We sell to workshops that make soft PVC and silicone key fobs and labels, through dealers who install the machine and look after it. They keep asking for an automatic multicolour dispensing machine. I want one that holds 18 colours and puts every one of them anywhere in two open moulds side by side. The moulds are aluminium plates 170 x 230 mm and 15 mm thick, and the lowest cavity floor is 10 mm above the table. The table should be at least 800 x 400 mm, so that bigger moulds that need only a few colours can be bolted on, and it should take 20 kg. Moves at 500 mm/s or better, both across and front to back. A litre of each colour on board, about 1.1 kg/l, fed at up to 0.4 MPa.

Customers have a 220 V single-phase socket at 10 A, and 1.85 kW is the ceiling, and shop air anywhere from 0.4 to 0.6 MPa. The bay is 1.8 m wide, including anything that swings out, 1.5 m deep without the operator's standing room, and 1.75 m high. It has to go through a 1.4 m door and be pushed the last few metres by two people, so keep it under 450 kg. One stop button must halt all motion and shut off the colour, and letting it go must not start anything. Resin gets everywhere, so think about cleaning, and about a dealer changing parts with ordinary tools.

Plan on 120 a year. We're set up like most machine builders our size: a lathe, mills, welding, a router, saws, sheet cutting and folding, and a paint line. Around us are foundries, moulders, extruders, grinders, platers, heat treaters, printers for plastic parts, board assemblers and the usual catalogue houses.

**Design reasoning**

**Eighteen colours over the same spot**

The two moulds with a fence between them cover a band 480 mm wide. If 18 valves stand in one row at 24 mm pitch, the row is 17 x 24 = 408 mm long. For the first and the last valve both to reach both edges of the band, the row must travel 480 + 408 = 888 mm, so I take 900. Two rows of nine would need only about 670, but the rear row would sit behind the front one, where nobody can change a tip. One row it is.

The head runs across on a fixed beam and the table runs front to back. A travelling gantry over a fixed table would drag 18 feed tubes front to back as well as across. The table gets 450 mm of stroke, which brings its whole working depth under the needles and also brings a purge trough at its rear edge to them.

The colour pots could ride on the head with short tubes. Full, they weigh 18 x (1.1 + 0.38) = 27 kg, and I estimate the head itself at 26 kg. Stopping 53 kg from 600 mm/s in 8 mm takes 53 x 22.5 = 1,190 N, more than the cross drive's peak. The pots therefore stay on a shelf behind the hood. Their tubes hang in loops, pass a fairlead between the columns and run forward.

All 18 tips at one level would plough through colours already laid. So a common Z axis of 80 mm sets the height, and each valve drops another 20 mm on its own air slide. With the working tip 10 mm above the table, the others are at 30, which clears the 15 mm mould and the 20 mm clamps. The lowest a tip can go in the stroke is 9 mm above the table.

**Stopping in the last few millimetres**

All three axes use a 400 W servo with 1.27 N m rated and 3.8 N m peak, so a dealer stocks one drive. Thrust is 2000 x pi x 0.9 x torque / lead.

The table screw is 16 x 10, giving 718 N rated and 2,150 N peak, with 580 mm/s at 3,480 rpm. Saddle and table are about 24 kg and the load is 20. A limit stop in 6 mm is 28 m/s2, or 1,230 N; the rest is left for the inertia of screw and rotor.

The cross screw is a metre long. With a 17 mm root it would whirl near 3,200 rpm. A 10 mm lead would turn at 3,000 for 500 mm/s, which is too close. A 20 x 20 screw does 600 mm/s at 1,800 rpm and gives 359 N rated and 1,074 N peak; the head needs 26 x 22.5 = 585 N. A motor in line would stand about 135 mm out of the hood's side, so it lies behind the beam and drives through a 1:1 toothed belt.

Z lifts about 10 kg with a 16 x 5 screw: roughly 100 N to hold against 1,436 N rated. A ball screw runs back under load, so this motor has a spring-applied brake. Its stall thrust of 4.3 kN is far more than Z needs, and the drive's torque limit must be set accordingly.

Each screw has an angular-contact pair at the driven end and floats in a plain ball bearing at the other. Two rails with four blocks carry each slide: 20 mm rails for table and head, 15 mm for Z. Limit sensors trip 1 mm past the stroke, and rubber buffers stand 12 mm past it, 4 on Z.

**Square without a big casting**

A cast base needs patterns and machining that 120 a year don't justify. I weld a frame of 60 x 60 x 4 tube, with 120 x 60 x 5 rear posts that carry the beam. Only four places need accuracy: two pads under the table's bed and two caps on the posts. They are faced and reamed after welding in one clamping, and dowels in them set the two axes square. The frame is too large for our mill, so a jobber's portal mill does this.

The beam is 100 x 150 x 6 tube. Its second moment is 8.3 x 10^6 mm4, so the head bends it by about 0.003 mm over 976 mm. Its height comes from the 138 mm high rail pad that it must carry. Pad and tube are welded and stress-relieved before the face is milled and ground.

The table's drive lies under the deck on a ground 15 mm plate. Two 12 mm risers pass through 20 mm slots to the table, a 15 mm aluminium plate with M6 threads every 30 mm. Slides, bearing supports and nut housings are milled 6061. Panels, hood and doors are laser-cut and folded steel, which changes without tooling; the hood sides are turret-punched because they have louvres.

**A valve every 24 millimetres**

Each valve unit is 23 mm wide. A hardened needle closes a conical seat. The spring, 1 mm wire on an 11 mm outside with three active coils, gives about 20 N when fitted. Against it stand 14 N of seal drag, an estimate, and 0.4 MPa on a 3 mm needle, 2.8 N. Air under a 12 mm piston acts on 93.5 mm2: 37 N at 0.4 MPa, where about 36 N is needed. At 0.5 MPa it is 47 N.

Bodies, seats, pistons and caps are turned. At 2,160 of each a year that is steady lathe work, and the bores must be cut anyway. The valve bar is a grooved extrusion, so units slide on from its end and clamp anywhere.

Two block cylinders push the moulds at 45 degrees into the fences. At 0.5 MPa each gives 90 N, or 64 N against each fence. A 1.6 kg mould needs 1.6 x 28 = 45 N in a hard stop.

**Tubes, wires and the stop button**

Two drag chains feed the head. The right one carries the Z motor and its sensors, the left one the solenoid cables, and each has an air hose. Two manifolds in the head switch 36 air lines, which leave through a loose sleeve on each side. The clamps' tubes hang in slack loops beside the cabinet.

The stop button opens a two-channel relay that drops the contactor, the drives' torque and the valves' supply. The motors brake, Z locks, and needles shut and slides rise on their springs. Clamps that opened too would let a mould shift as the table brakes, so their two valves latch and keep their position without power. With two coils each they take four outputs, which with the head's 36 fills the board's 40. After release, one press of Start only resets the relay; a second starts a program.

**Putting it together and getting back in**

The frame is welded, skinned, machined and painted. The table axis slides in from the rear, then come the deck cover, risers and table. The beam arrives with its axis fitted, followed by Z, chains, head cover and hood, then the valve units one by one, and last the pots, pipes and panels. For service the head's front comes off alone, the beam's cover splits in two, a hatch opens on the belt, and the lower rear door slides out sideways behind the pots.

**Against the brief**

- 18 colours over both moulds: met. The common band runs from -248 to +243 mm; the moulds end at 240.
- Cavity floor at 10 mm: met, tips reach 9.
- Table: met, 890 x 460 mm; 20 kg at its very end, 300 mm past a riser, stresses it by about 4 MPa, where 6061-T6 bears some 240. Four colours reach all of an 800 mm width.
- 500 mm/s with 20 kg: met, 600 across and 580 front to back. The clamps suit the standard moulds; a 10 kg mould could shift in a hard stop at the front, so it must be bolted down.
- A litre a colour: met, 1.2 l pots with regulators to 0.4 MPa, though shop air at 0.4 leaves them slightly less.
- Air from 0.4 to 0.6 MPa: to be tested at the low end, where a valve opens with about 1 N to spare and a clamp's push on each fence falls to about 50 N, against the 45 N needed. At the high end the filter-regulator must be set below 0.6 MPa, where the safety valve opens.
- Supply: met at rated load; short peaks are to be tested in use. Two drives at their 8.4 A peak would take 220 x 16.8 = 3.7 kW, so the controller's accelerations must be limited to stay under the ceiling. Three drives at their rated 2.8 A take 220 x 8.4 = 1.85 kW, and the 24 V supply adds up to 156 W and its own losses, so the ceiling holds only while the axes don't all run at rated load together. The controller therefore holds Z still while both other axes run: 220 x 5.6 + 156 = 1,388 W. Holding Z takes about 100 / 1,436 of its drive's 616 W, or 43 W, which leaves 419 W for losses.
- Bay: met in use, but without the guards. The valve bar sweeps 1,584 mm between buffers; depth is 1,286, which leaves 214 for the rear guard and the front door, and height about 1,560. The lower rear door needs over a metre beside the machine to slide out, more than the bay leaves, so there the pots must be lifted off first.
- Door: met, about 1,250 mm with the head centred.
- Mass: to be checked with the guards. Without them it is 390 kg, so they must stay under 60 kg. Pushing it on its four castors is to be tested, and only with empty pots.
- Stop: partly met. The three axes halt, the colour shuts off, closed clamps hold and release starts nothing, but slides still rise and a clamp in mid-stroke still finishes it. A closed clamp also opens when the air is shut off, and may close again when the air returns, so keep fingers clear; a pressure switch must be added that sets the clamps' valves to release when the air fails, even while the stop is pressed. The stop doesn't free a finger caught by a clamp; only shutting off the air does, so the clamps also need a release key that works while the stop is pressed. May the slides rise, since that lifts the tips clear, and may a clamp finish its stroke? Latching valves would send a falling slide on down, so halting them takes 18 more valves that shut in their air, and room for these in the head; the clamps would take two more. Stopping distances are to be tested.
- Cleaning: partly met. The trough catches purged colour, but the deck slots are unsealed and drips can reach the drive below. Each slot needs replaceable rubber lips that close round the riser; their drag and life have to be tested.
- Ordinary tools: met for changing whole valves, belt and covers, which need hex keys and a spanner. To open a valve, its round seat and cap still have to be given flats. A bracket in the middle of the bar comes off only after those outside it.
- 120 a year: no dedicated tooling is needed, apart from the bar's extrusion die, but capacity isn't shown. Our lathe and mill hours for 8,640 turned valve parts and 4,320 brackets and holders a year have to be worked out.

The working zone is open for easy loading, but the bar reaches 240 mm past the hood's sides and the table passes the columns with 5 mm to spare, so either can crush a hand. It needs fixed guards at the sides and rear and an interlocked front door that cuts drives and valves when opened. The side guards have 108 mm of bay beyond each end of the bar's sweep and must come off for the 1.4 m door. Their posts, the front door's hinges and its switch in the stop circuit have to be worked out. On the front buffer a clamp tube may brush the lamp, whose hole in the deck must move forward to clear it.

The model that follows still lacks the guards, the slot lips, the flats on the valves' seats and caps, and the clamps' pressure switch and release key. The machine can't be released without them. Nor does it have the valves that would halt slides and clamps in mid-stroke, which wait for your answer.

design.py (build123d, millimetres) builds the pieces and their assembly, and ends with product, the parts list, where each made piece names the folder of its shop programs. Its other words: bodies: what moves as one, the first standing still; joins: how the copies of a body hold; joints: a tree, each at 0 in the pose drawn; loops: pins that close a linkage; couples: gears, screws, belts and cables; springs: their two ends; cables: drawn only; order: each copy with the way it comes from, and how far; show: about six seconds of the product at work; carries: the load of its use; yearly: how many are made in a year; spec: the ratings, loads, sizes and flows of such a product; drives: what moves each axis; tools: tool points with their payload. Part 1 of 5:

FILE: design.py
"""18-colour PVC and silicone dispensing machine. x runs from the cabinet's front to its rear, y to the machine's left."""

import math
from collections import defaultdict
from dataclasses import dataclass

from build123d import *


CHANNELS = 18
SIDES = (-1, 1)  # right, left
SHEET, THIN, HEAVY = 2, 1.5, 4  # inside bend radius = thickness
SEAM = 1  # gap round a flush panel
INSET = 15  # panel screw to the edge of its opening
RETURN, RETURN_END = 20, 34  # a panel's stiffening edges, and how far short of its ends they stop

# Cabinet
DEPTH, HALF = 845, 520
INNER = HALF - SHEET
LEG_Z, SKIRT_Z, LEG_W, DECK_Z = 100, 115, 90, 745
CONSOLE = [(0, 542), (-125, 610), (-125, 694), (-12, DECK_Z)]
SIDE_OPENING = ((95, 755), (202, 510))
FRONT_OPENING = ((-428, 428), (198, 508))
REAR_OPENING = ((-428, 428), (202, 715))
DRAWER_SEAM_Z = 384
DECK_OPENING, DECK_COVER_HALF, DECK_SCREW_Y = ((70, 790), (-150, 150)), 130, 110
COLUMN_X, COLUMN_Y, COLUMN_TOP = 642, 450, 946
KEY_PLATE, KEY_OPENING = (1010, 108), (960, 72)
KEY_SCREWS = [(x, y) for x in (-495, 0, 495) for y in (-46, 46)]
KEY_D, BUTTON_D, BUTTON_HOLE, KEY_PITCH = 16, 22, 22.3, 32  # IEC 60947-5-1
KEYS = [(-430 + KEY_PITCH * k, y) for y in (-20, 20) for k in range(9)] + [(-40 + KEY_PITCH * k, -6) for k in range(12)]
PAUSE_AT, START_AT, STOP_AT = (352, -6), (396, -6), (446, -6)
LAMP_AT = (147, -503)
LAMP_NECK = [(0, 0, 0), (30, 5, 200), (55, 15, 350), (58, 60, 435), (52, 135, 410), (43, 182, 305)]
CLAMP_PORT, PEG_AT = (199, 621), (78, 715)
CLAMP_LOOP = [(198, 548, 540), (250, 575, 495), (330, 605, 500), (395, 620, 570), (410, 620, 666)]  # a clamp's tube, 650 from elbow to eye, hangs low enough to stay slack at the table's rear buffer
AIR_UNIT_AT, AIR_SCREWS, AIR_ENTRY = (768, -560, 778), [(810, 755), (810, 801)], (-443, 680)

# Frame
TUBE, TUBE_WALL, POST_W, POST_WALL = 60, 4, 120, 5
PAD, THICK_PAD, FOOT_PLATE, TAB, TAB_REACH = 10, 12, 16, 5, 40
TUBE_Y = INNER - TUBE / 2
FRONT_POST_X, REAR_POST_X = SHEET + TUBE / 2, DEPTH - SHEET - POST_W / 2
POST_Z = LEG_Z + FOOT_PLATE
LOWER_RAIL_Z, UPPER_RAIL_Z = 155, 565
BED_PAD_X, BED_BOLT_Y, BED_DOWEL_Y, BED_T = (170, 690), 66, -45, 15
DUCT_D, DUCT_X, DUCT_Z = 25, 824, 670  # cable way down each column
FOOT_IN, FOOT_D = 45, 80
CASTORS = [(198, 125), (660, 10)]  # x, swivel angle
CASTOR_Y, CASTOR_BOLTS, CASTOR_TRAIL, CASTOR_AXLE, WHEEL_D = 465, (84, 68), 26, 71, 65
TUBE_BAR, TUBE_BAR_WALL, TUBE_BAR_AT, DECK_BEARER_Y = 25, 2, (815, 828), 168
FAIRLEAD_T, FAIRLEAD_RISE, FAIRLEAD_SCREW_Y = 6, 19, (-120, 0, 120)
FAIRLEAD_Y = [14 * ((CHANNELS - 1) / 2 - k) for k in range(CHANNELS)]

# Drawer
DRAWER_HALF, DRAWER_DEPTH, DRAWER_Z, DRAWER_PULL_OUT = 405, 400, (392, 495), 300
RUNNER_Z, RUNNER_W, RUNNER_SCREWS, BEARER, BEARER_WALL = 445, 13, (80, 360), 40, 4
PULL, PULL_Z = (120, 46), 447

# Beam
BEAM_X, BEAM_Z, BEAM_HALF, BEAM_WALL = (704, 804), (948, 1098), 512, 6
BEAM_BOLT_X, BEAM_DOWEL_X, BEAM_BOLT_Y = (738, 782), 760, TUBE_Y
DOWEL, DOWEL_SEAT, DOWEL_HOLE, DOWEL_SLOT = (8, 20), 7.99, 8.03, 12
RAIL_PAD, RAIL_PAD_H, X_SCREW_Z = 11, 138, 1022
X_MOTOR_Y = 500
COVER_X, COVER_Z, COVER_SCREWS, COVER_HOLE = 608, (950, 1101), [(621, 964), (621, 1087)], 5
BELT_WINDOW, HATCH_SCREWS = (64, 60), [(696, z) for _, z in COVER_SCREWS]
SPLICE, SPLICE_SCREWS = (180, 130, 6), [(y, z) for y in (-75, -15, 15, 75) for z in (-54, 54)]
TRAY_X, TRAY_SCREWS = (643, 760), [(740, y) for y in (-400, 0, 400)]

# Hood
HOOD_HALF, HOOD_FRONT, HOOD_REAR, HOOD_TOP, HOOD_UNDER, HOOD_WALL = 540, 503, 965, 1560, 1308, 707
HOOD_INNER, SILL_W = HOOD_HALF - SHEET, 17
EAR_X, EAR = 777, (30, 10)
EAR_SCREWS = [(EAR_X, s * y) for s in SIDES for y in (438, 458)]
HOOD_BEVEL = [(HOOD_FRONT, 1538), (532, HOOD_TOP)]
HOOD_SCREWS = [(y, 967) for y in (-380, -130, 130, 380)]
LOUVRE, LOUVRES = (80, 14, 5), [(785, 1115 + 30 * k) for k in range(8)]
DOOR_OPENING, FAN_AT, FAN, FAN_T, FAN_BOLTS = ((-490, 490), (1085, 1530)), (0, 1420), 120, 25, 105
SLIDE_DOOR, SLIDE_DOOR_LIP, SLIDE_DOOR_SCREWS = ((-525, 525), (1061, 1275)), 10, [(s * 508, z) for s in SIDES for z in (1220, 1255)]
LID_OPENING, TUBE_RAIL_H = ((-490, 490), (560, 700)), 44
DIAL_PITCH, DIAL_RISE, KNOB_Z, GAUGE_Z = 58.5, 80, 1429, 1340
REGULATOR_NECK, GAUGE_D = 30, 40
NAME_HALF, NAME_Z = 440, (1313, 1388)
NAME_SCREWS = [(-395, 1320), (-170, 1368), (0, 1380), (170, 1368), (395, 1320)]
INLET_AT, SWITCH_AT = (880, 1062), (785, 1066)
AIR_BAR_X, AIR_BAR_HALF, AIR_BAR_SCREW_Y = 660, 460, 350
AIR_BAR_PORTS = [50 * ((CHANNELS - 1) / 2 - k) for k in range(CHANNELS)]
SHELF_X, SHELF_HALF, SHELF_Z = 1160, 580, (935, 1060)
SHELF_T, SHELF_SCREWS = 3, [(y, 1040) for y in (-524, -168, 168, 524)]  # the outer screws hang the shelf's ends close to the hood's sides
POT_D, POT_H, POT_HEX, LID_D, POT_TUBE_Z = 92, 245, 36, 100, 1290
GROMMET_Y = [442 - 52 * k for k in range(CHANNELS)]
POTS = [((1111, 1028)[k % 2], 62 * ((CHANNELS - 1) / 2 - k)) for k in range(CHANNELS)]

# Electrical plate: units as (y, z) of their middle, and (width, height, depth)
PANEL_X, PANEL_HALF, PANEL_Z, PANEL_BEARER = 719, 455, (1138, 1480), (30, 5)
PANEL_SCREWS = [(y, z) for y in (-440, 440) for z in (1155, 1462)]
DRIVES_AT, DRIVE = [(130, 1300), (60, 1300), (-10, 1300)], (42, 160, 135)
SUPPLY_AT, SUPPLY = (240, 1300), (97, 159, 30)
CONTROLLER_AT, CONTROLLER = (-170, 1300), (160, 120, 36)
BREAKER_AT, BREAKER = (410, 1380), (36, 82, 70)
FILTER_AT, FILTER = (410, 1250), (50, 70, 32)
RELAY_AT, RELAY = (-60, 1380), (22.5, 99, 114)
CONTACTOR_AT, CONTACTOR = (335, 1380), (45, 76, 86)
TERMINALS_AT, TERMINALS = (340, 1230), (70, 44, 36)
BOARD_AT, BOARD, STANDOFF = (-365, 1300), (170, 80, 1.6), 10
BOARD_HOLES = [(x, y) for x in (-80, 0, 80) for y in (-35, 35)]
BOARD_POSTS = [(BOARD_AT[0] + x, BOARD_AT[1] + y) for x, y in BOARD_HOLES]
BOARD_GROUPS, BOARD_ROW, BOARD_INLET = [28 * k - 45 for k in range(5)], 16, -78
CLAMP_VALVES_AT, CLAMP_VALVES = (-365, 1398), (44, 70, 36)
HOOD_EARTH_Y, BEAM_EARTH, POST_EARTH_Z, DOOR_EARTH_Y = 482, (778, 300), 625, 420

# Head
HEAD_FRONT, HEAD_REAR, HEAD_TOP, HEAD_STEP, HEAD_CHIN = 502, 704, 1302, 1156, 1012
HEAD_HALF, CHEEK_HALF, HEAD_BEVEL = 140, 110, 19
HEAD_NOTCH, HEAD_SKIRT = (633, 1262), (1120, 1135)
CHEEK_LOW, CHEEK_SCREW_Z = 971, (1025, 1138)
SILENCERS = [(528 + 19 * k, 1250) for k in range(CHANNELS // 2)]
HEAD_TOP_SCREWS = [(x, s * (HEAD_HALF - THIN - TAB_REACH)) for s in SIDES for x in (545, 610)]  # clear of the hood at the stroke's ends
CHIN_SCREWS = [(s * (CHEEK_HALF - THIN - TAB_REACH), 1030) for s in SIDES]
GLAND_AT, GLAND_D = (620, 1142), 28
LINK_T, LINK_SCREW_Y, LINK_Z = 12, 50, (940, 1110)
Z_FACE_X, Z_MOTOR_Z = 584, 1164
HEAD_SHELF, MANIFOLD_Y, MANIFOLD_SCREW_X = 6, (80, 136), (528, 680)
TUBE_WAY, SENSOR_WAY = (622, 50), (Z_FACE_X - 8, -52)

# Drag chains
CHAIN_X, CHAIN_Y, CHAIN_PITCH, CHAIN_W, CHAIN_H, CHAIN_FOOT = 674, 195, 38, 58, 25, 4
CHAIN_HINGES, CHAIN_LOWER, CHAIN_BEND = 22, 6, 7  # hinges in all, in the lower run, in the bend
CHAIN_Z = BEAM_Z[1] + HEAVY + CHAIN_FOOT + CHAIN_H / 2
CHAIN_RISE = CHAIN_PITCH / math.tan(math.pi / 2 / CHAIN_BEND)
WING_Z = CHAIN_Z + CHAIN_RISE - CHAIN_H / 2 - CHAIN_FOOT
ANCHOR_HOLE, DRIVER_HOLE, CHAIN_SCREW, TONGUE, TONGUE_PLAY = 2, 36, 15, 22, 0.3
WING_SCREW_Y = CHAIN_Y - 2 * CHAIN_PITCH - DRIVER_HOLE

# Table, about its middle
TABLE, TABLE_X, TABLE_TOP, GRID, GRID_COUNT = (460, 890, 15), 415, 768, 30, (15, 29)
RISER_Y, RISER, RISER_SCREW_X = 140, (180, 12), 75
FENCE, REAR_FENCE_X, FENCE_SCREW_Y, FENCE_SCREW_X = (20, 8), 180, (-390, -120, 120, 390), (-120, 90)
FENCE_FRONT, SIDE_FENCE_END, SIDE_FENCE_Y = -150, 120, 390
MOULD_CORNER = (0, 240)  # of a mould 170 x 230 against the rear and middle fences; all 18 needles reach out to 243
STOP_SCREWS, STOP_T = [(60, 270 * s) for s in SIDES], 6  # they guide a mould in; each turns, slides and takes any hole of the grid
TROUGH = [(172, 8), (191, 8), (199, 0), (238, 0), (238, 18)]  # it starts behind the rear fence's face
EYE, EYE_AT, EYE_HOLE = (56, 16, 25), (-66, -2), (22, 8)  # the clamp's tube leaves the table here; set to clear both lamp and column at the stroke's ends

# Mould clamps: x runs along the push, 45 degrees to the fences, from the mould's corner
CLAMP_BODY, CLAMP_W, CLAMP_FOOT, CLAMP_STROKE, CLAMP_GAP = (-96, -32), 20, (56, 5), 10, 7
CLAMP_ROW = GRID / math.sqrt(2)
CLAMP_SCREWS = [(-3 * CLAMP_ROW, s * CLAMP_ROW) for s in SIDES]
PUSHER_BACK, PUSHER_W, PUSHER_H, PUSHER_NOTCH, ROD_THREAD = -24, 24, 16, 9, 8

# Valve bar and slides; x and z as on the machine
VALVE_PITCH, UNIT_W, DROP = 24, 23, 20
BAR_X, BAR_Z, BAR_HALF, BAR_GROOVE, BAR_SCREW_Y = (490, 514), (922, 950), 330, (499, 505, 3), (-90, -30, 30, 90)
SPINE_X, BRACKET_Z, CYLINDER_X, JAW = 480, (880, 970), 456, 11
JAW_RELIEF, JAW_TIP = 0.3, 3  # each jaw's gap to the bar; the upper jaw's end above the bar
GUIDE_Z, GUIDE_SCREW_Z, GUIDE_BLOCK_Z, GUIDE_H = (900, 955), (907.5, 947.5), 939, 10  # MGN9C
GUIDE_BLOCK_SCREWS, GUIDE_THREAD = [(y, z) for y in (-7.5, 7.5) for z in (-5, 5)], 6
HOLDER_X, HOLDER_Z, HOLDER_WALL = 421, (885, 912), 7.5
PINCH_Y, PINCH_Z, SLIT = 8.2, (892, 905), 2
TUBE_BOW, TUBE_BOW_Z = 55, 1035  # each valve's air tube bows forward, so that it stays slack when the slide drops

# Needle valve; z from the body's lower face
VALVE_AT, VALVE_D, VALVE_L = (432, -2.5, 855), 15, 62
NEEDLE_D, BORE_D, STEM_D, POCKET_D, WET_D, LIFT = 3, 12, 4, 6, 6.6, 0.5
FEED_Z, WEEP_Z, VENT_Z = 12.5, 23, 51
FEED_FLAT, FEED_FLAT_W = 6.3, 12  # seat for the feed fitting's gasket
LIQUID_SEAL_Z, AIR_SEAL_Z, SEAL_H = 17, 26, 3
SEAL_LEAD, POCKET_BEVEL = (15.8, 16.7), 0.3  # lead-ins of the liquid seal and the air seal
SEAT_THREAD, CAP_THREAD, SEAT_SPIGOT, SEAT_ROOM, SEAT_APEX = 10, 13, 7.2, 8, -4
PISTON_Z, PISTON_HEAD, RING_Z, STEM_TOP, CROSS_Z, NEEDLE_TOP = 30, (39, 45), 42, 58, 37.6, 34.5
CAP_Z, SEAT_TAP, CAP_TAP = (54, 67), 6.5, 6.8
CAP_PITCH, CAP_CORE = 0.75, 12.3  # fine, so that the piston's ring passes the crests

# Screw axes, each in its own frame: x from the motor's face along the screw, z up from the rails' seat
CENTRE, SLIDE_Z, PLATE, BLOCK_SCREW_L = 32, 54, 16, 40
SUPPORT_HALF, SUPPORT_NECK, SUPPORT_TOP, SUPPORT_SHOULDER, SUPPORT_BOLT = 27, 17, 52, 44, 21.5
FIXED_U, FLOAT_W, FLOAT_WEB, FLOAT_PLAY, CAP_T, CAP_BOLT, BUFFER = (74, 98), 14, 2.5, 0.5, 6, 28, 7
NUT_FLANGE, NUT_PLAY, HOUSING_L, HOUSING_SCREW = 10, 0.4, 32, 24
BUFFER_SQUEEZE = 4  # room for the Z buffer to give before metal meets
LIMIT_TRIP = 1  # past the stroke's end
PIN, PIN_SEAT, PIN_HOLE, PIN_Y = (4, 10), 3.99, 4.02, 14
PIN_PROUD, RAIL_PIN_PROUD = 5, 3
SCREW_END_U, LOCKNUT_U, SCREW_END_D = 32, 56, 10
MOTOR, MOTOR_PILOT, MOTOR_SHAFT, MOTOR_BOLTS = 60, 50, 14, 49.5  # 60 frame, bolt circle 70
MOTOR_PLATE, MOTOR_NECK, MOTOR_FOOT, MOTOR_FOOT_BOLT = 12, 31, 20, 36
PULLEY_D, PULLEY_W, BELT_W, BELT_CENTRES = 30.7, 22, 15, 175  # HTD 5M, 20 teeth, belt 450
GUARD_U, GUARD_Z, GUARD_SCREWS = (23.5, 73), (5, 53), [(42, -37), (64, -37)]
RAIL_PITCH, SENSOR_Y, SENSOR, SENSOR_SPOT = 60, 12, (28, 12, 7), 8
LEAD_U, LEAD_BEND, LEAD_HOLE = 6, 9, 12  # a sensor's lead: where it leaves, its bend radius, its hole into the beam
LEAD_EXIT_Y, LEAD_EXIT_D = 360, 14
HOUSING_Z, CAP_NIP, BELT_TAKE_UP = 2 * CENTRE - SLIDE_Z, 0.1, (-2, 3)

# Metric screws: pitch, clearance hole, head diameter (ISO 4762), key
PITCH = {3: 0.5, 4: 0.7, 5: 0.8, 6: 1, 8: 1.25, 10: 1.5, 16: 2}
CLEAR = {3: 3.4, 4: 4.5, 5: 5.5, 6: 6.6, 8: 9, 10: 11}
HEAD = {3: 5.5, 4: 7, 5: 8.5, 6: 10, 8: 13, 10: 16}
BUTTON_HEAD = {3: 5.7, 4: 7.6, 5: 9.5, 6: 10.5, 8: 14}  # ISO 7380
CLINCH = {3: (4.2, 6.3, 1.5), 4: (5.4, 7.9, 2)}  # self-clinching nuts: hole, body, height
KEY = {3: 2.5, 4: 3, 5: 4, 6: 5, 8: 6, 10: 8}

X, Y, Z = Vector(1, 0, 0), Vector(0, 1, 0), Vector(0, 0, 1)
CUT = Mode.SUBTRACT


def frame(origin, x_dir, z_dir):
    return Plane(origin, x_dir=x_dir, z_dir=z_dir).location


def both(half):
    return (-half, half)


def middle(span):
    return (span[0] + span[1]) / 2


def shrunk(span, by):
    return (span[0] + by, span[1] - by)


def corners(length, width, at=(0, 0)):
    return [(at[0] + a, at[1] + b) for a in both(length / 2) for b in both(width / 2)]


def panel_screws(opening):
    return [(a, b) for a in shrunk(opening[0], INSET) for b in shrunk(opening[1], INSET)]


@dataclass(frozen=True)
class Guide:
    """A profile rail with its block."""
    size: int
    height: float
    seat: float
    screw: int
    block: tuple
    holes: tuple


EG20 = Guide(20, 15.5, 7, 5, (69, 42, 28), (32, 32))
HG15 = Guide(15, 15, 9.5, 4, (61, 34, 28), (26, 26))


@dataclass(frozen=True)
class ScrewAxis:
    """A ball screw between two rails."""
    name: str
    body: str
    on: str
    place: Location
    stroke: int
    to_motor: int
    overtravel: int  # from each end of the stroke to its buffer
    d: int
    lead: int
    bearing: tuple  # bore, outside, width
    nut: tuple  # DIN 69051: body, length, flange, flats, bolt circle, screw
    guide: Guide
    rail_y: int
    rail_u: tuple
    slide_u: int
    block_u: float

    @property
    def home_u(self):
        return FIXED_U[1] + BUFFER + self.overtravel

    @property
    def nut_u(self):
        return self.home_u + self.to_motor

    @property
    def float_u(self):
        return self.home_u + self.stroke + self.nut[1] + self.overtravel + BUFFER

    @property
    def far_bearing_u(self):
        return self.float_u + FLOAT_WEB + FLOAT_PLAY

    @property
    def rail_holes(self):
        count = (self.rail_u[1] - self.rail_u[0] - 30) // RAIL_PITCH + 1
        return [middle(self.rail_u) + RAIL_PITCH * (k - (count - 1) / 2) for k in range(count)]

    @property
    def rail_pins(self):
        """The master rail is pushed against these; the slide then sets the other rail parallel."""
        first, *_, last = self.rail_holes
        gaps = math.ceil((last - first) / 300)
        return [(first + (last - first) * k / gaps, -self.rail_y - (self.guide.size + PIN[0]) / 2) for k in range(gaps + 1)]

    @property
    def blocks(self):
        return corners(2 * self.block_u, 2 * self.rail_y, (self.slide_u, 0))

    @property
    def block_screws(self):
        return [p for at in self.blocks for p in corners(*self.guide.holes, at)]

    @property
    def block_screw_seat(self):
        return self.guide.block[2] + BLOCK_SCREW_L - self.guide.screw

    @property
    def housing_screws(self):
        return [(self.nut_u + NUT_FLANGE + HOUSING_SCREW, y) for y in both(SUPPORT_BOLT)]

    @property
    def flange_screws(self):
        return corners(self.nut[4] / math.sqrt(2), self.nut[4] / math.sqrt(2))

    @property
    def support_screws(self):
        return [(u, y) for u in (middle(FIXED_U) + 5, self.float_u + FLOAT_W / 2) for y in both(SUPPORT_BOLT)]

    @property
    def pedestal_pins(self):
        """Two under each support and under a motor plate in line; they align these and take the screw's thrust."""
        rows = [u for u, _ in self.support_screws[::2]] + [MOTOR_PLATE / 2] * (self.name != "X")
        return [(u, y) for u in rows for y in both(PIN_Y)]

    @property
    def sensors(self):
        """Limit, home, limit. A limit leaves 11 to the buffer (Z: 3); from full speed X stops in 8, Y in 6 and Z in 2."""
        near, far = self.home_u - LIMIT_TRIP + SENSOR_SPOT, self.home_u + self.stroke + LIMIT_TRIP + NUT_FLANGE + HOUSING_L - SENSOR_SPOT
        return [(u, SENSOR_Y) for u in (near, near + SENSOR[0] + 8, far)]


X_FACE = BEAM_X[0] - RAIL_PAD
BED_TOP = UPPER_RAIL_Z + TUBE / 2 + PAD + BED_T
Y_MOTOR_X, X_ORIGIN_Y = 60, 567
AXIS_Y = ScrewAxis("Y", "table", "frame", frame((Y_MOTOR_X, 0, BED_TOP), X, Z), 450, 200, 12, 16, 10, (12, 28, 8), (28, 57, 48, 40, 38, 5), EG20, 100, (30, 720), TABLE_X - Y_MOTOR_X, 60)
AXIS_X = ScrewAxis("X", "carriage", "frame", frame((X_FACE, X_ORIGIN_Y, X_SCREW_Z), -Y, -X), 900, 450, 12, 20, 20, (15, 32, 9), (36, 52, 58, 44, 47, 6), EG20, 52, (34, 1100), X_ORIGIN_Y, 35)
AXIS_Z = ScrewAxis("Z", "valve bar", "carriage", frame((Z_FACE_X, 0, Z_MOTOR_Z), -Z, -X), 80, 48, 4, 16, 5, (12, 28, 8), (28, 42, 48, 40, 38, 5), HG15, 75, (15, 245), 135, 32)
LEAD_Y = SENSOR_Y + SENSOR[1] / 2 + LEAD_BEND
LEAD_WAYS = [(u + LEAD_U, LEAD_Y) for u, _ in AXIS_X.sensors]  # the X sensors' leads run inside the beam, away from screw and blocks
LEAD_EXIT = (BEAM_X[1], LEAD_EXIT_Y, X_SCREW_Z + LEAD_Y)
X_SLIDE_HALF = 66
X_SLIDE_X = (X_FACE - SLIDE_Z - PLATE, X_FACE - SLIDE_Z)
Z_BASE_X = (Z_FACE_X, Z_FACE_X + PLATE)
RISER_H = TABLE_TOP - TABLE[2] - (BED_TOP + SLIDE_Z + PLATE)
LOWER_FRONT = (FRONT_OPENING[0], (FRONT_OPENING[1][0], DRAWER_SEAM_Z))
TUBE_RAIL = (DOOR_OPENING[0], (POT_TUBE_Z - TUBE_RAIL_H / 2, POT_TUBE_Z + TUBE_RAIL_H / 2))
TUBE_RAIL_SCREWS = [(y, POT_TUBE_Z) for y in shrunk(DOOR_OPENING[0], INSET)]
UPPER_DOOR = (DOOR_OPENING[0], (TUBE_RAIL[1][1], DOOR_OPENING[1][1]))
COVER_EARTHS = {"Lower door": (DOOR_EARTH_Y, 1235), "Tube rail": (DOOR_EARTH_Y, POT_TUBE_Z), "Upper door": (DOOR_EARTH_Y, middle(UPPER_DOOR[1])), "Hood lid": (-DOOR_EARTH_Y, middle(LID_OPENING[1]))}
BONDED = ["hood", "cabinet", "inlet", "beam", *COVER_EARTHS]
PLATE_EARTHS = [(400 - 34 * k, 1182) for k in range(len(BONDED))]  # a screw for each conductor
DECK_SCREWS = [(x, y) for x in shrunk(DECK_OPENING[0], INSET) for y in both(DECK_SCREW_Y)]
SLOPE = frame((middle((CONSOLE[2][0], CONSOLE[3][0])), 0, middle((CONSOLE[2][1], DECK_Z))), -Y, (CONSOLE[2][1] - DECK_Z, 0, CONSOLE[3][0] - CONSOLE[2][0]))
DIAL_Y = [DIAL_PITCH * ((CHANNELS - 1) / 2 - k) for k in range(CHANNELS)]
DIAL_RADIUS = (DIAL_Y[0] ** 2 + DIAL_RISE ** 2) / (2 * DIAL_RISE)
DIALS = [(y, math.sqrt(DIAL_RADIUS ** 2 - y ** 2) - DIAL_RADIUS + DIAL_RISE) for y in DIAL_Y]
UNIT_Y = [VALVE_PITCH * ((CHANNELS - 1) / 2 - k) for k in range(CHANNELS)]
LAMP_WAY = Vector(-0.1, 0.45, -0.9).normalized()


# ---------------------------------------------------------------- features, used inside a BuildPart

def block(xs, ys, zs, mode=Mode.ADD):
    with Locations((min(xs), min(ys), min(zs))):
        Box(*(abs(b - a) for a, b in (xs, ys, zs)), align=Align.MIN, mode=mode)


def bosses(d, length, points, way, mode=Mode.ADD):
    with Locations(*[Plane(p, z_dir=way) for p in points]):
        Cylinder(d / 2, length, align=(Align.CENTER, Align.CENTER, Align.MIN), mode=mode)


def holes(d, depth, points, way):
    bosses(d, depth, points, way, CUT)


def tapped(m, depth, points, way):
    """Blind threads, drilled three pitches deeper."""
    holes(m, depth, points, way)
    holes(m - PITCH[m], depth + 3 * PITCH[m], points, way)


def counterbored(m, depth, sink, points, way):
    holes(CLEAR[m], depth, points, way)
    holes(HEAD[m] + 1, sink, points, way)


def lead_in(d, point, way, size=0.5):
    with Locations(Plane(point, z_dir=way)):
        Cone(d / 2 + size, d / 2, size, align=(Align.CENTER, Align.CENTER, Align.MIN), mode=CUT)


def hole_and_slot(first, second, depth):
    """Upward, for two dowels far apart; the slot points at the hole and takes up their pitch."""
    holes(DOWEL_HOLE, depth, [first], Z)
    with BuildSketch(Plane(second, x_dir=Vector(second) - Vector(first), z_dir=Z)) as slot:
        SlotOverall(DOWEL_SLOT, DOWEL_HOLE)
    extrude(slot.sketch, depth, dir=Z, mode=CUT)


def across(way, at):
    """The sketch plane across an axis: (y, z) across X, (x, z) across Y, (x, y) across Z."""
    return Plane.YZ.offset(at) if way == X else Plane.XZ.offset(-at) if way == Y else Plane.XY.offset(at)


def prism(outline, way, span, mode=Mode.ADD, radii=()):
    """An outline drawn along an axis; radii: (corner, radius)."""
    with BuildSketch(across(way, min(span))) as section:
        Polygon(*outline, align=None)
        for corner, radius in radii:
            fillet(section.vertices().sort_by_distance((*corner, 0))[0], radius)
    extrude(section.sketch, abs(span[1] - span[0]), dir=way, mode=mode)


def rounded(size, radius, way, span, at=(0, 0), mode=Mode.ADD):
    with BuildSketch(across(way, min(span))) as section:
        with Locations(at):
            RectangleRounded(*size, radius)
    extrude(section.sketch, abs(span[1] - span[0]), dir=way, mode=mode)


def hexagon(flats, span, mode=Mode.ADD):
    with BuildSketch(across(Z, span[0])) as section:
        RegularPolygon(flats / 2, 6, major_radius=False)
    extrude(section.sketch, span[1] - span[0], mode=mode)


def turned(profile, at=(0, 0, 0), way=Z, mode=Mode.ADD):
    """A profile of (diameter, height), revolved."""
    base = Plane(at, z_dir=way)
    with BuildSketch(Plane(at, x_dir=base.x_dir, z_dir=-base.y_dir)) as section:
        Polygon(*[(d / 2, z) for d, z in profile], align=None)
    revolve(section.sketch, Axis(at, way), mode=mode)


def folded(line, t, way, span):
    """Sheet bent along a line; the metal lies to the line's left."""
    points = [Vector(p) for p in line]
    runs = [(b - a).normalized() for a, b in zip(points, points[1:])]
    other, radii = [], []
    for point, before, after in zip(points, [runs[0], *runs], [*runs, runs[-1]]):
        twin = point + Z.cross(before + after) * (t / (1 + before.dot(after)))
        other.append((twin.X, twin.Y))
        if abs(turn := before.cross(after).Z) > 1e-6:
            radii += [((point.X, point.Y), 2 * t if turn > 0 else t), (other[-1], t if turn > 0 else 2 * t)]
    prism([*line, *other[::-1]], way, span, radii=radii)


def box_tube(size, wall, way, span):
    rounded(size, 2 * wall, way, span)
    rounded((size[0] - 2 * wall, size[1] - 2 * wall), wall, way, span, mode=CUT)


def at_x(x, points):
    return [(x, y, z) for y, z in points]


def at_y(y, points):
    return [(x, y, z) for x, z in points]


def at_z(z, points):
    return [(x, y, z) for x, y in points]


# ---------------------------------------------------------------- frame

def make_front_post():
    with BuildPart() as post:
        box_tube((TUBE, TUBE), TUBE_WALL, Z, (0, DECK_Z - SHEET - POST_Z))
    return post.part


def make_rear_post():
    with BuildPart() as post:
        box_tube((POST_W, TUBE), POST_WALL, Z, (0, BEAM_Z[0] - THICK_PAD - POST_Z))
        outer = panel_screws(SIDE_OPENING)[2:] + AIR_SCREWS
        holes(5, POST_WALL, [(a, -TUBE / 2, z - POST_Z) for x, z in outer for a in both(x - REAR_POST_X)], Y)
        for d, z in ((DUCT_D, DUCT_Z), (4, POST_EARTH_Z)):
            holes(d, POST_WALL, [(0, TUBE / 2, z - POST_Z)], -Y)
    return post.part


def make_side_rail():
    with BuildPart() as rail:
        box_tube((TUBE, TUBE), TUBE_WALL, X, (0, DEPTH - 2 * SHEET - TUBE - POST_W))
    return rail.part


def make_cross_rail():
    with BuildPart() as rail:
        box_tube((TUBE, TUBE), TUBE_WALL, Y, both(INNER - TUBE))
    return rail.part


def make_drawer_bearer():
    with BuildPart() as bearer:
        box_tube((BEARER, BEARER), BEARER_WALL, X, (2 * SHEET, REAR_POST_X))
        holes(4, BEARER_WALL, [(x, BEARER / 2, 0) for x in RUNNER_SCREWS], -Y)
    return bearer.part


def make_tube_bar():
    with BuildPart() as bar:
        box_tube((TUBE_BAR, TUBE_BAR), TUBE_BAR_WALL, Y, both(COLUMN_Y))
        holes(4, TUBE_BAR_WALL, [(TUBE_BAR / 2, y, 0) for y in FAIRLEAD_SCREW_Y], -X)
    return bar.part


def make_fairlead():
    """Behind the tube bar. The feed tubes slide in it, clear of the bar and the columns; their hanging loops take up the head's travel."""
    with BuildPart() as strip:
        rounded((2 * FAIRLEAD_Y[0] + 24, FAIRLEAD_RISE + 20), 4, X, (0, FAIRLEAD_T), (0, FAIRLEAD_RISE / 2))
        holes(9, FAIRLEAD_T, [(0, y, FAIRLEAD_RISE) for y in FAIRLEAD_Y], X)
        holes(CLEAR[4], FAIRLEAD_T, [(0, y, 0) for y in FAIRLEAD_SCREW_Y], X)
    return strip.part


def make_deck_beam():
    with BuildPart() as beam:
        box_tube((TUBE_BAR, TUBE_BAR), TUBE_BAR_WALL, Y, both(INNER - TUBE))
    return beam.part


def make_deck_bearer():
    """Carries the deck's edge beside a slot."""
    with BuildPart() as bearer:
        box_tube((TUBE_BAR, TUBE_BAR), TUBE_BAR_WALL, X, (FRONT_POST_X + TUBE_BAR / 2, DEPTH - SHEET))
    return bearer.part


def make_foot_plate():
    with BuildPart() as plate:
        block(both(FOOT_IN - SHEET), both(FOOT_IN - SHEET), (0, FOOT_PLATE))
        holes(16, FOOT_PLATE, [(0, 0, 0)], Z)
    return plate.part


def make_castor_pad():
    with BuildPart() as pad:
        rounded((120, 104), 5, Z, (0, PAD))
        holes(8, PAD, at_z(0, corners(*CASTOR_BOLTS)), Z)
    return pad.part


def make_bed_pad():
    with BuildPart() as pad:
        rounded((44, 270), 3, Z, (0, PAD))
        holes(8, PAD, [(0, y, 0) for y in both(BED_BOLT_Y)], Z)
        holes(DOWEL_SEAT, PAD, [(0, BED_DOWEL_Y, 0)], Z)
    return pad.part


def make_column_cap():
    with BuildPart() as cap:
        block((BEAM_X[0], DEPTH - SHEET - 3), both(TUBE / 2), both(THICK_PAD / 2))
        z = -THICK_PAD / 2
        holes(10, THICK_PAD, [(x, 0, z) for x in BEAM_BOLT_X], Z)
        holes(DOWEL_SEAT, THICK_PAD, [(BEAM_DOWEL_X, 0, z)], Z)
        holes(DUCT_D, THICK_PAD, [(DUCT_X, 0, z)], Z)
    return cap.part


def make_cabinet_floor():
    with BuildPart() as floor:
        block(shrunk((0, DEPTH), 12), both(INNER - 10), (0, SHEET))
        for s in SIDES:
            block((0, FRONT_POST_X + TUBE / 2 + 6), (s * (INNER - TUBE - 6), s * HALF), (0, SHEET), CUT)
            block((REAR_POST_X - POST_W / 2 - 6, DEPTH), (s * (INNER - TUBE - 6), s * HALF), (0, SHEET), CUT)
    return floor.part


def make_panel_tab():
    with BuildPart() as tab:
        rounded((TAB_REACH + 12, 26), 3, Z, (0, TAB), (6 - TAB_REACH / 2, 0))
        holes(5, TAB, [(0, 0, 0)], Z)
    return tab.part


# ---------------------------------------------------------------- cabinet

def side_wall(extra):
    with BuildPart() as wall:
        skirt = [(0, LEG_Z), (LEG_W, LEG_Z), (LEG_W, SKIRT_Z), (DEPTH - LEG_W, SKIRT_Z), (DEPTH - LEG_W, LEG_Z), (DEPTH, LEG_Z)]
        prism([*skirt, (DEPTH, COLUMN_TOP), (COLUMN_X, COLUMN_TOP), (COLUMN_X, DECK_Z), *CONSOLE[::-1]], Y, (0, SHEET), radii=[(p, 2 * SHEET) for p in CONSOLE[1:]])
        block(SIDE_OPENING[0], (0, SHEET), SIDE_OPENING[1], CUT)
        for d, points in [(12.5, [CLAMP_PORT]), extra]:
            holes(d, SHEET, at_y(0, points), Y)
    return wall.part


def make_right_wall():
    return side_wall((7, AIR_SCREWS))


def make_left_wall():
    return side_wall((CLEAR[5], [PEG_AT]))


def make_deck():
    """Front wall, console and deck, folded from one sheet."""
    with BuildPart() as deck:
        folded([(DEPTH - SHEET, DECK_Z), *CONSOLE[::-1], (0, LEG_Z)], SHEET, Y, both(INNER))
        top = (DECK_Z - SHEET, DECK_Z)
        block((0, SHEET), *FRONT_OPENING, CUT)
        block((0, SHEET), both(HALF - LEG_W), (LEG_Z, SKIRT_Z), CUT)
        block(*DECK_OPENING, top, CUT)
        for s in SIDES:
            block((REAR_POST_X - POST_W / 2 - 2, DEPTH), (s * (INNER - TUBE - 2), s * HALF), top, CUT)
        holes(12.5, SHEET, at_z(DECK_Z, [LAMP_AT]), -Z)
        with BuildSketch(Plane(SLOPE)):
            RectangleRounded(*KEY_OPENING, 5)
            with Locations(*KEY_SCREWS):
                Circle(CLINCH[4][0] / 2)
        extrude(amount=-SHEET, mode=CUT)
    return deck.part


def make_rear_wall():
    with BuildPart() as wall:
        block((0, SHEET), both(INNER), (LEG_Z, DECK_Z))
        block((0, SHEET), *REAR_OPENING, CUT)
        block((0, SHEET), both(HALF - LEG_W), (LEG_Z, SKIRT_Z), CUT)
        holes(14, SHEET, at_x(0, [AIR_ENTRY]), X)
    return wall.part


def make_column_skin():
    with BuildPart() as skin:
        half, leg = (DEPTH - COLUMN_X) / 2, INNER - COLUMN_Y
        folded([(-half, leg), (-half, 0), (half, 0), (half, leg)], SHEET, Z, (0, COLUMN_TOP - DECK_Z))
    return skin.part


def flush_panel(opening, screws=None):
    """A sheet that lies in an opening, its face at z = 0, its long edges folded in."""
    (a0, a1), (b0, b1) = (shrunk(span, SEAM) for span in opening)
    between = shrunk((a0, a1), RETURN_END)
    rounded((a1 - a0, b1 - b0), 2, Z, (-SHEET, 0), (middle((a0, a1)), middle((b0, b1))))
    for edge in ((b0, b0 + 3 * SHEET), (b1 - 3 * SHEET, b1)):  # bend reliefs
        block(shrunk(between, -SHEET), edge, (-SHEET, 0), CUT)
    folded([(b1, -RETURN), (b1, 0), (b0, 0), (b0, -RETURN)], SHEET, X, between)
    holes(6.6, SHEET, at_z(0, screws or panel_screws(opening)), -Z)


def make_side_panel():
    with BuildPart() as panel:
        flush_panel(SIDE_OPENING)
    return panel.part


def make_front_panel():
    with BuildPart() as panel:
        flush_panel(LOWER_FRONT)
    return panel.part


def make_rear_panel():
    with BuildPart() as panel:
        flush_panel(REAR_OPENING)
        with BuildSketch():
            with Locations((0, 600)), GridLocations(240, 16, 3, 6):
                SlotOverall(120, 6)
        extrude(amount=-SHEET, mode=CUT)
    return panel.part


def make_deck_cover():
    with BuildPart() as cover:
        block(shrunk(DECK_OPENING[0], SEAM), both(DECK_COVER_HALF), (0, HEAVY))
        holes(6.6, HEAVY, at_z(0, DECK_SCREWS), Z)
    return cover.part


def make_key_plate():
    with BuildPart() as plate:
        rounded(KEY_PLATE, 3, Z, (0, THIN))
        for d, points in ((KEY_D + 0.3, [*KEYS, PAUSE_AT]), (BUTTON_HOLE, [START_AT, STOP_AT]), (CLEAR[4], KEY_SCREWS)):
            holes(d, THIN, at_z(0, points), Z)
    return plate.part


def make_drawer_front():
    with BuildPart() as front:
        block((0, SHEET), shrunk(FRONT_OPENING[0], SEAM), shrunk((DRAWER_SEAM_Z + 2, FRONT_OPENING[1][1]), SEAM))
        rounded((PULL[0] - 9.6, PULL[1] - 9.6), 2, X, (0, SHEET), (0, PULL_Z), CUT)
    return front.part


def make_drawer_tray():
    with BuildPart() as tray:
        low, high = DRAWER_Z
        folded([(-DRAWER_HALF, high), (-DRAWER_HALF, low), (DRAWER_HALF, low), (DRAWER_HALF, high)], SHEET, X, (SHEET, DRAWER_DEPTH))
        holes(CLINCH[4][0], 2 * DRAWER_HALF, [(x, -DRAWER_HALF, RUNNER_Z) for x in RUNNER_SCREWS], Y)
    return tray.part


def make_drawer_back():
    with BuildPart() as back:
        rounded((2 * DRAWER_HALF, DRAWER_Z[1] - DRAWER_Z[0]), 2 * SHEET, X, (0, SHEET))
    return back.part


PEG_STUD = 8
PEG = [(0, -PEG_STUD), (4, -PEG_STUD), (5, 0.5 - PEG_STUD), (5, 0), (10, 0), (10, 30), (14, 30), (14, 32.5), (13, 33), (0, 33)]


def make_pendant_peg():
    with BuildPart() as peg:
        turned(PEG)
    return peg.part


# ---------------------------------------------------------------- hood

def louvre(at, side):
    """A hood pressed outward from a slit along its lower edge."""
    length, width, high = LOUVRE
    for sink, mode in ((0, Mode.ADD), (SHEET, CUT)):
        base, z = side * (SHEET - sink), at[1] - width / 2
        with BuildPart(mode=Mode.PRIVATE) as hood:
            prism([(base, z), (base + side * high, z), (base, z + width)], X, (at[0] - length / 2, at[0] + length / 2))
            ends = [(at[0] - length / 2, base), (at[0] + length / 2, base), (at[0] + length / 2 - high, base + side * high), (at[0] - length / 2 + high, base + side * high)]
            prism(ends, Z, (z, z + width), Mode.INTERSECT)
        add(hood.part, mode=mode)


HOOD_OUTLINE = [(COVER_X + SHEET, BEAM_Z[0]), (HOOD_REAR, BEAM_Z[0]), (HOOD_REAR, HOOD_TOP), *HOOD_BEVEL[::-1], (HOOD_FRONT, HOOD_UNDER),
                (HOOD_WALL, HOOD_UNDER), (HOOD_WALL, COVER_Z[1]), (COVER_X + SHEET, COVER_Z[1])]
INLET_CUT, INLET_SCREWS = (28, 20), [(INLET_AT[0] + x, INLET_AT[1]) for x in both(20)]  # IEC 60320 C14
BELT_WINDOW_AT = (X_FACE - CENTRE, X_SCREW_Z)


def hood_side(side):
    with BuildPart() as plate:
        prism(HOOD_OUTLINE, Y, (0, side * SHEET))
        holes(COVER_HOLE, SHEET, at_y(0, COVER_SCREWS), Y * side)
        if side > 0:
            rounded(INLET_CUT, 1, Y, (0, SHEET), INLET_AT, CUT)
            holes(CLINCH[3][0], SHEET, at_y(0, INLET_SCREWS), Y)
            holes(BUTTON_HOLE, SHEET, at_y(0, [SWITCH_AT]), Y)
            rounded(BELT_WINDOW, 1, Y, (0, SHEET), BELT_WINDOW_AT, CUT)
            holes(CLINCH[4][0], SHEET, at_y(0, HATCH_SCREWS), Y)
        for at in LOUVRES:
            louvre(at, side)
    return plate.part


def make_hood_right():
    return hood_side(-1)


def make_hood_left():
    return hood_side(1)


def make_belt_hatch():
    """The plate on the beam's left end; the X belt is changed through the window under it."""
    with BuildPart() as hatch:
        block((COVER_X + SHEET, HOOD_WALL), (0, SHEET), COVER_Z)
        holes(CLEAR[4], SHEET, at_y(0, COVER_SCREWS + HATCH_SCREWS), Y)
    return hatch.part


def make_hood_top():
    with BuildPart() as top:
        folded([(HOOD_REAR, HOOD_TOP), *HOOD_BEVEL[::-1], (HOOD_FRONT, HOOD_UNDER)], SHEET, Y, both(HOOD_INNER))
        holes(REGULATOR_NECK + 0.5, SHEET, [(HOOD_FRONT, y, KNOB_Z + z) for y, z in DIALS], X)
        holes(GAUGE_D + 0.5, SHEET, [(HOOD_FRONT, y, GAUGE_Z + z) for y, z in DIALS], X)
        holes(CLINCH[3][0], SHEET, at_x(HOOD_FRONT, NAME_SCREWS), X)
        block(*LID_OPENING[::-1], (HOOD_TOP - SHEET, HOOD_TOP), CUT)
    return top.part


def make_hood_liner():
    with BuildPart() as liner:
        foot = COVER_Z[1] + 5
        folded([(HOOD_FRONT + SHEET, HOOD_UNDER), (HOOD_WALL, HOOD_UNDER), (HOOD_WALL, foot)], SHEET, Y, both(HOOD_INNER))
        block((HOOD_WALL, HOOD_WALL + SHEET), both(130), (foot, foot + 26), CUT)  # way to the drag chains
        holes(CLINCH[4][0], SHEET, [(AIR_BAR_X, y, HOOD_UNDER) for y in both(AIR_BAR_SCREW_Y)], Z)
    return liner.part


def make_hood_back():
    with BuildPart() as back:
        floor = BEAM_Z[0]
        folded([(BEAM_X[1], floor + 28), (BEAM_X[1], floor), (HOOD_REAR, floor), (HOOD_REAR, HOOD_TOP - SHEET)], SHEET, Y, both(HOOD_INNER))
        block((HOOD_REAR - SHEET, HOOD_REAR), *DOOR_OPENING, CUT)
        holes(CLEAR[6], SHEET, at_x(BEAM_X[1], HOOD_SCREWS), X)
        holes(14, SHEET, at_x(HOOD_REAR, HOOD_SCREWS), -X)
        holes(CLEAR[5], SHEET, at_x(HOOD_REAR, SHELF_SCREWS), -X)
        holes(CLINCH[4][0], SHEET, at_x(HOOD_REAR, SLIDE_DOOR_SCREWS), -X)
        holes(DUCT_D, SHEET, [(DUCT_X, y, floor) for y in both(TUBE_Y)], Z)
        holes(12.5, SHEET, [(INLET_AT[0], HALF, floor)], Z)
    return back.part


def make_hood_ear():  # carries the hood on the beam's top
    with BuildPart() as ear:
        screws = [(0, y) for _, y in EAR_SCREWS if y > 0]
        block(both(EAR[0] / 2), (screws[0][1] - 12, HOOD_INNER), (0, EAR[1]))
        holes(CLEAR[6], EAR[1], at_z(0, screws), Z)
    return ear.part


def make_hood_sill():  # closes the hood beside the column
    with BuildPart() as sill:
        block((X_FACE, BEAM_X[1]), both(SILL_W / 2), (0, SHEET))
    return sill.part


def make_lower_door():
    """Lies on the hood's back, with its screws above the pots' lids, and slides out sideways behind the pots."""
    with BuildPart() as door:
        ys, (low, high) = SLIDE_DOOR
        folded([(low, SLIDE_DOOR_LIP), (low, 0), (high, 0), (high, SLIDE_DOOR_LIP)], SHEET, X, ys)
        holes(CLEAR[4], SHEET, at_z(0, [*SLIDE_DOOR_SCREWS, COVER_EARTHS["Lower door"]]), Z)
    return door.part


def make_upper_door():
    with BuildPart() as door:
        flush_panel(UPPER_DOOR)
        holes(CLEAR[4], SHEET, at_z(0, [COVER_EARTHS["Upper door"], *corners(FAN_BOLTS, FAN_BOLTS, FAN_AT)]), -Z)
        with BuildSketch():
            with Locations(FAN_AT), GridLocations(0, 10, 1, 9):
                SlotOverall(90, 6)
        extrude(amount=-SHEET, mode=CUT)
    return door.part


def make_tube_rail():  # the pots' air tubes stay in it when the doors come off
    with BuildPart() as rail:
        flush_panel(TUBE_RAIL, TUBE_RAIL_SCREWS)
        holes(9, SHEET, [(y, POT_TUBE_Z, 0) for y in GROMMET_Y], -Z)
        holes(CLEAR[4], SHEET, at_z(0, [COVER_EARTHS["Tube rail"]]), -Z)
    return rail.part


def make_hood_lid():  # opens on regulators, gauges and air bar
    with BuildPart() as lid:
        flush_panel(LID_OPENING)
        holes(CLEAR[4], SHEET, at_z(0, [COVER_EARTHS["Hood lid"]]), -Z)
    return lid.part


def make_name_plate():
    with BuildPart() as plate:
        with BuildSketch(Plane.YZ):
            with BuildLine():
                low, high = NAME_Z
                Polyline((-NAME_HALF, low + 2), (-NAME_HALF, low), (NAME_HALF, low), (NAME_HALF, low + 2))
                ThreePointArc((NAME_HALF, low + 2), (0, high), (-NAME_HALF, low + 2))
            make_face()
        extrude(amount=THIN, dir=X)
        holes(CLEAR[3], THIN, at_x(0, NAME_SCREWS), X)
    return plate.part


def make_pot_shelf():
    """Its hexagonal holes hold the pots while their lids are turned."""
    with BuildPart() as shelf:
        low, high = SHELF_Z
        folded([(HOOD_REAR, high), (HOOD_REAR, low), (SHELF_X, low), (SHELF_X, high)], SHELF_T, Y, both(SHELF_HALF - SHEET))
        with BuildSketch(across(Z, low)):
            with Locations(*POTS):
                RegularPolygon((POT_HEX + 1) / 2, 6, major_radius=False)
        extrude(amount=SHELF_T, mode=CUT)
        holes(CLEAR[5], SHELF_T, at_x(HOOD_REAR, SHELF_SCREWS), X)
    return shelf.part


def make_shelf_end():
    with BuildPart() as end:
        rounded((SHELF_X - HOOD_REAR, SHELF_Z[1] - SHELF_Z[0]), 3, Y, both(SHEET / 2))
    return end.part


def make_panel_bearer():
    with BuildPart() as bearer:
        block((-PANEL_BEARER[1], 0), both(HOOD_INNER), both(PANEL_BEARER[0] / 2))
        holes(5, PANEL_BEARER[1], [(0, y, 0) for y in both(PANEL_SCREWS[-1][0])], -X)
        holes(4, PANEL_BEARER[1], [(0, HOOD_EARTH_Y, 0)], -X)
    return bearer.part


PANEL_UNITS = [*[("Servo drive", at, DRIVE) for at in DRIVES_AT], ("Power supply", SUPPLY_AT, SUPPLY), ("Motion controller", CONTROLLER_AT, CONTROLLER),
               ("Breaker", BREAKER_AT, BREAKER), ("Mains filter", FILTER_AT, FILTER), ("Contactor", CONTACTOR_AT, CONTACTOR), ("Terminal block", TERMINALS_AT, TERMINALS),
               ("Safety relay", RELAY_AT, RELAY), ("Clamp valves", CLAMP_VALVES_AT, CLAMP_VALVES)]


def lug_screws(at, size):
    return [(at[0], at[1] + z) for z in both(size[1] / 2 + 7)]


def make_electrical_plate():
    with BuildPart() as plate:
        rounded((2 * PANEL_HALF, PANEL_Z[1] - PANEL_Z[0]), 5, X, (0, HEAVY), (0, middle(PANEL_Z)))
        holes(6.6, HEAVY, at_x(0, PANEL_SCREWS), X)
        holes(4, HEAVY, at_x(0, [*PLATE_EARTHS, *[p for _, at, size in PANEL_UNITS for p in lug_screws(at, size)]]), X)
        holes(3, HEAVY, at_x(0, BOARD_POSTS), X)
    return plate.part

def make_output_board():  # 40 outputs at 24 V
    with BuildPart() as board:
        block(both(BOARD[0] / 2), both(BOARD[1] / 2), (0, BOARD[2]))
        holes(3.2, BOARD[2], at_z(0, BOARD_HOLES), Z)
    return board.part


# ---------------------------------------------------------------- beam

def make_beam():
    with BuildPart() as beam:
        x, z = middle(BEAM_X), middle(BEAM_Z)
        rear, top = BEAM_X[1] - x, BEAM_Z[1] - z
        box_tube((2 * rear, 2 * top), BEAM_WALL, Y, both(BEAM_HALF))
        bolts = [(a - x, y) for a in BEAM_BOLT_X for y in both(BEAM_BOLT_Y)]
        holes(CLEAR[10], BEAM_WALL, at_z(-top, bolts), Z)
        holes(HEAD[10] + 2, BEAM_WALL, at_z(top, bolts), -Z)
        hole_and_slot(*[(BEAM_DOWEL_X - x, y, -top) for y in both(BEAM_BOLT_Y)], BEAM_WALL)
        holes(5, BEAM_WALL, [(a - x, y, top) for a, y in TRAY_SCREWS], -Z)
        holes(6, BEAM_WALL, [(a - x, y, top) for a, y in EAR_SCREWS], -Z)
        holes(4, BEAM_WALL, [(BEAM_EARTH[0] - x, BEAM_EARTH[1], top)], -Z)
        holes(6, BEAM_WALL, [(rear, y, b - z) for y, b in HOOD_SCREWS], -X)
        holes(5, BEAM_WALL, [(rear, X_MOTOR_Y + MOTOR_PLATE / 2, X_SCREW_Z + b - z) for b in both(MOTOR_FOOT_BOLT)], -X)
        holes(LEAD_HOLE, BEAM_WALL, [(-rear, X_ORIGIN_Y - u, X_SCREW_Z + b - z) for u, b in LEAD_WAYS], X)
        holes(LEAD_EXIT_D, BEAM_WALL, [(rear, LEAD_EXIT_Y, LEAD_EXIT[2] - z)], -X)
    return beam.part


def make_beam_cover():
    """One half, about the cover's middle; either half comes off while the head stands over the other."""
    with BuildPart() as cover:
        high = (COVER_Z[1] - COVER_Z[0]) / 2
        folded([(COVER_X + 13, high), (COVER_X, high), (COVER_X, -high), (COVER_X + 13, -high)], SHEET, Y, (SEAM / 2, HOOD_INNER - 3 * SHEET))
        folded([(COVER_X + 22, HOOD_INNER), (COVER_X, HOOD_INNER), (COVER_X, SEAM / 2)], SHEET, Z, both(high - 3 * SHEET))
        holes(CLINCH[4][0], SHEET, [(x, HOOD_INNER, z - middle(COVER_Z)) for x, z in COVER_SCREWS], -Y)
        holes(CLEAR[4], SHEET, [(COVER_X, y, z) for y, z in SPLICE_SCREWS if y > 0], X)
    return cover.part


def make_cover_splice():
    with BuildPart() as splice:
        rounded(SPLICE[:2], 4, X, (0, SPLICE[2]))
        holes(4, SPLICE[2], at_x(0, SPLICE_SCREWS), X)
    return splice.part


ANCHOR_SCREWS = corners(2 * CHAIN_SCREW, 2 * (CHAIN_Y + ANCHOR_HOLE), (CHAIN_X, 0))
WING_SCREWS = corners(2 * CHAIN_SCREW, 2 * WING_SCREW_Y, (CHAIN_X, 0))
BRACKET_SCREWS = [(CHAIN_X, y) for y in both(30)]


def make_chain_tray():
    with BuildPart() as tray:
        block(TRAY_X, both(HOOD_INNER - 2), (0, HEAVY))
        holes(CLEAR[5], HEAVY, at_z(0, TRAY_SCREWS), Z)
        holes(4, HEAVY, at_z(0, ANCHOR_SCREWS), Z)
    return tray.part


# ---------------------------------------------------------------- screw axes

MOTOR_FEET = [(MOTOR_PLATE / 2, y) for y in both(MOTOR_FOOT_BOLT)]


def seat_holes(axis, depth):
    """Threads for rails, supports, sensors and guard; reamed seats for the pins."""
    holes(PIN_SEAT, depth, at_z(0, axis.rail_pins + axis.pedestal_pins), -Z)
    holes(axis.guide.screw, depth, [(u, y, 0) for u in axis.rail_holes for y in both(axis.rail_y)], -Z)
    holes(5, depth, at_z(0, axis.support_screws), -Z)
    holes(3, depth, at_z(0, axis.sensors + GUARD_SCREWS), -Z)


BED_BOLTS = [(x - Y_MOTOR_X, y) for x in BED_PAD_X for y in both(BED_BOLT_Y)]
BED_DOWELS = [(x - Y_MOTOR_X, BED_DOWEL_Y) for x in BED_PAD_X]


def make_y_bed():
    with BuildPart() as bed:
        block((0, AXIS_Y.rail_u[1] + 5), both(135), (-BED_T, 0))
        seat_holes(AXIS_Y, BED_T)
        holes(5, BED_T, at_z(0, MOTOR_FEET), -Z)
        holes(CLEAR[8], BED_T, at_z(0, BED_BOLTS), -Z)
        hole_and_slot(*at_z(-BED_T, BED_DOWELS), BED_T)
    return bed.part


def make_rail_pad():
    with BuildPart() as pad:
        block(AXIS_X.rail_u, both(RAIL_PAD_H / 2), (-RAIL_PAD, 0))
        rounded((2 * LOCKNUT_U, 58), 3, Z, (-RAIL_PAD, 0), (0, 4), CUT)  # way for the belt
        seat_holes(AXIS_X, RAIL_PAD)
        holes(LEAD_HOLE, RAIL_PAD, at_z(0, LEAD_WAYS), -Z)
    return pad.part


LINK_SCREWS = [(Z_MOTOR_Z - z, y) for z in LINK_Z for y in both(LINK_SCREW_Y)]
SHELF_SCREW_Y = (-62, 0, 62)


def make_z_base():
    with BuildPart() as base:
        half = CHEEK_HALF - THIN
        block((0, AXIS_Z.float_u + FLOAT_W), both(half), (-PLATE, 0))
        seat_holes(AXIS_Z, PLATE)
        holes(5, PLATE, at_z(0, MOTOR_FEET), -Z)
        counterbored(6, PLATE, 7, at_z(0, LINK_SCREWS), -Z)
        tapped(5, 12, [(0, y, -PLATE / 2) for y in SHELF_SCREW_Y], X)
        for s in SIDES:
            tapped(4, 9, [(Z_MOTOR_Z - z, s * half, -PLATE / 2) for z in CHEEK_SCREW_Z], Y * -s)
    return base.part


def slide_plate(axis, us, ys):
    top = SLIDE_Z + PLATE
    block(us, ys, (SLIDE_Z, top))
    counterbored(axis.guide.screw, PLATE, top - axis.block_screw_seat, at_z(top, axis.block_screws), -Z)
    counterbored(6, PLATE, 7, at_z(top, axis.housing_screws), -Z)


def make_y_slide():
    with BuildPart() as slide:
        slide_plate(AXIS_Y, (AXIS_Y.slide_u - 100, AXIS_Y.slide_u + 100), both(RISER_Y + 9))
        holes(6, PLATE, at_z(SLIDE_Z, corners(2 * RISER_SCREW_X, 2 * RISER_Y, (AXIS_Y.slide_u, 0))), Z)
    return slide.part


def make_x_slide():
    with BuildPart() as slide:
        edges = (LINK_Z[0] + LINK_T / 2 - X_SCREW_Z, LINK_Z[1] - LINK_T / 2 - X_SCREW_Z)
        slide_plate(AXIS_X, (AXIS_X.slide_u - X_SLIDE_HALF, AXIS_X.slide_u + X_SLIDE_HALF), edges)
        for y, s in zip(edges, SIDES):
            tapped(6, 14, [(AXIS_X.slide_u + u, y, SLIDE_Z + PLATE / 2) for u in both(AXIS_X.block_u)], Y * -s)
    return slide.part


def make_z_slide():
    with BuildPart() as slide:
        top = MOTOR_PLATE + BUFFER_SQUEEZE + AXIS_Z.overtravel + AXIS_Z.to_motor
        slide_plate(AXIS_Z, (top, Z_MOTOR_Z - BAR_Z[0]), both(102))
        holes(5, PLATE, [(Z_MOTOR_Z - middle(BAR_Z), y, SLIDE_Z) for y in BAR_SCREW_Y], Z)
    return slide.part


def block_spacer(axis):
    with BuildPart() as spacer:
        guide = axis.guide
        block(both(axis.block_u + guide.holes[0] / 2 + 10), both(guide.block[1] / 2), (guide.block[2], SLIDE_Z))
        holes(CLEAR[guide.screw], SLIDE_Z, [(*p, 0) for u in both(axis.block_u) for p in corners(*guide.holes, (u, 0))], Z)
    return spacer.part


def make_x_spacer():
    return block_spacer(AXIS_X)


def make_y_spacer():
    return block_spacer(AXIS_Y)


def make_z_spacer():
    return block_spacer(AXIS_Z)


def pedestal(half, shoulder, neck, top, length, bolts, start=0):
    """An upright block with a shoulder for a screw on each side."""
    right = [(half, 0), (half, shoulder), (neck, shoulder), (neck, top)]
    prism([*right, *[(-y, z) for y, z in right[::-1]]], X, (start, length))
    holes(CLEAR[5], shoulder, at_z(0, bolts), Z)
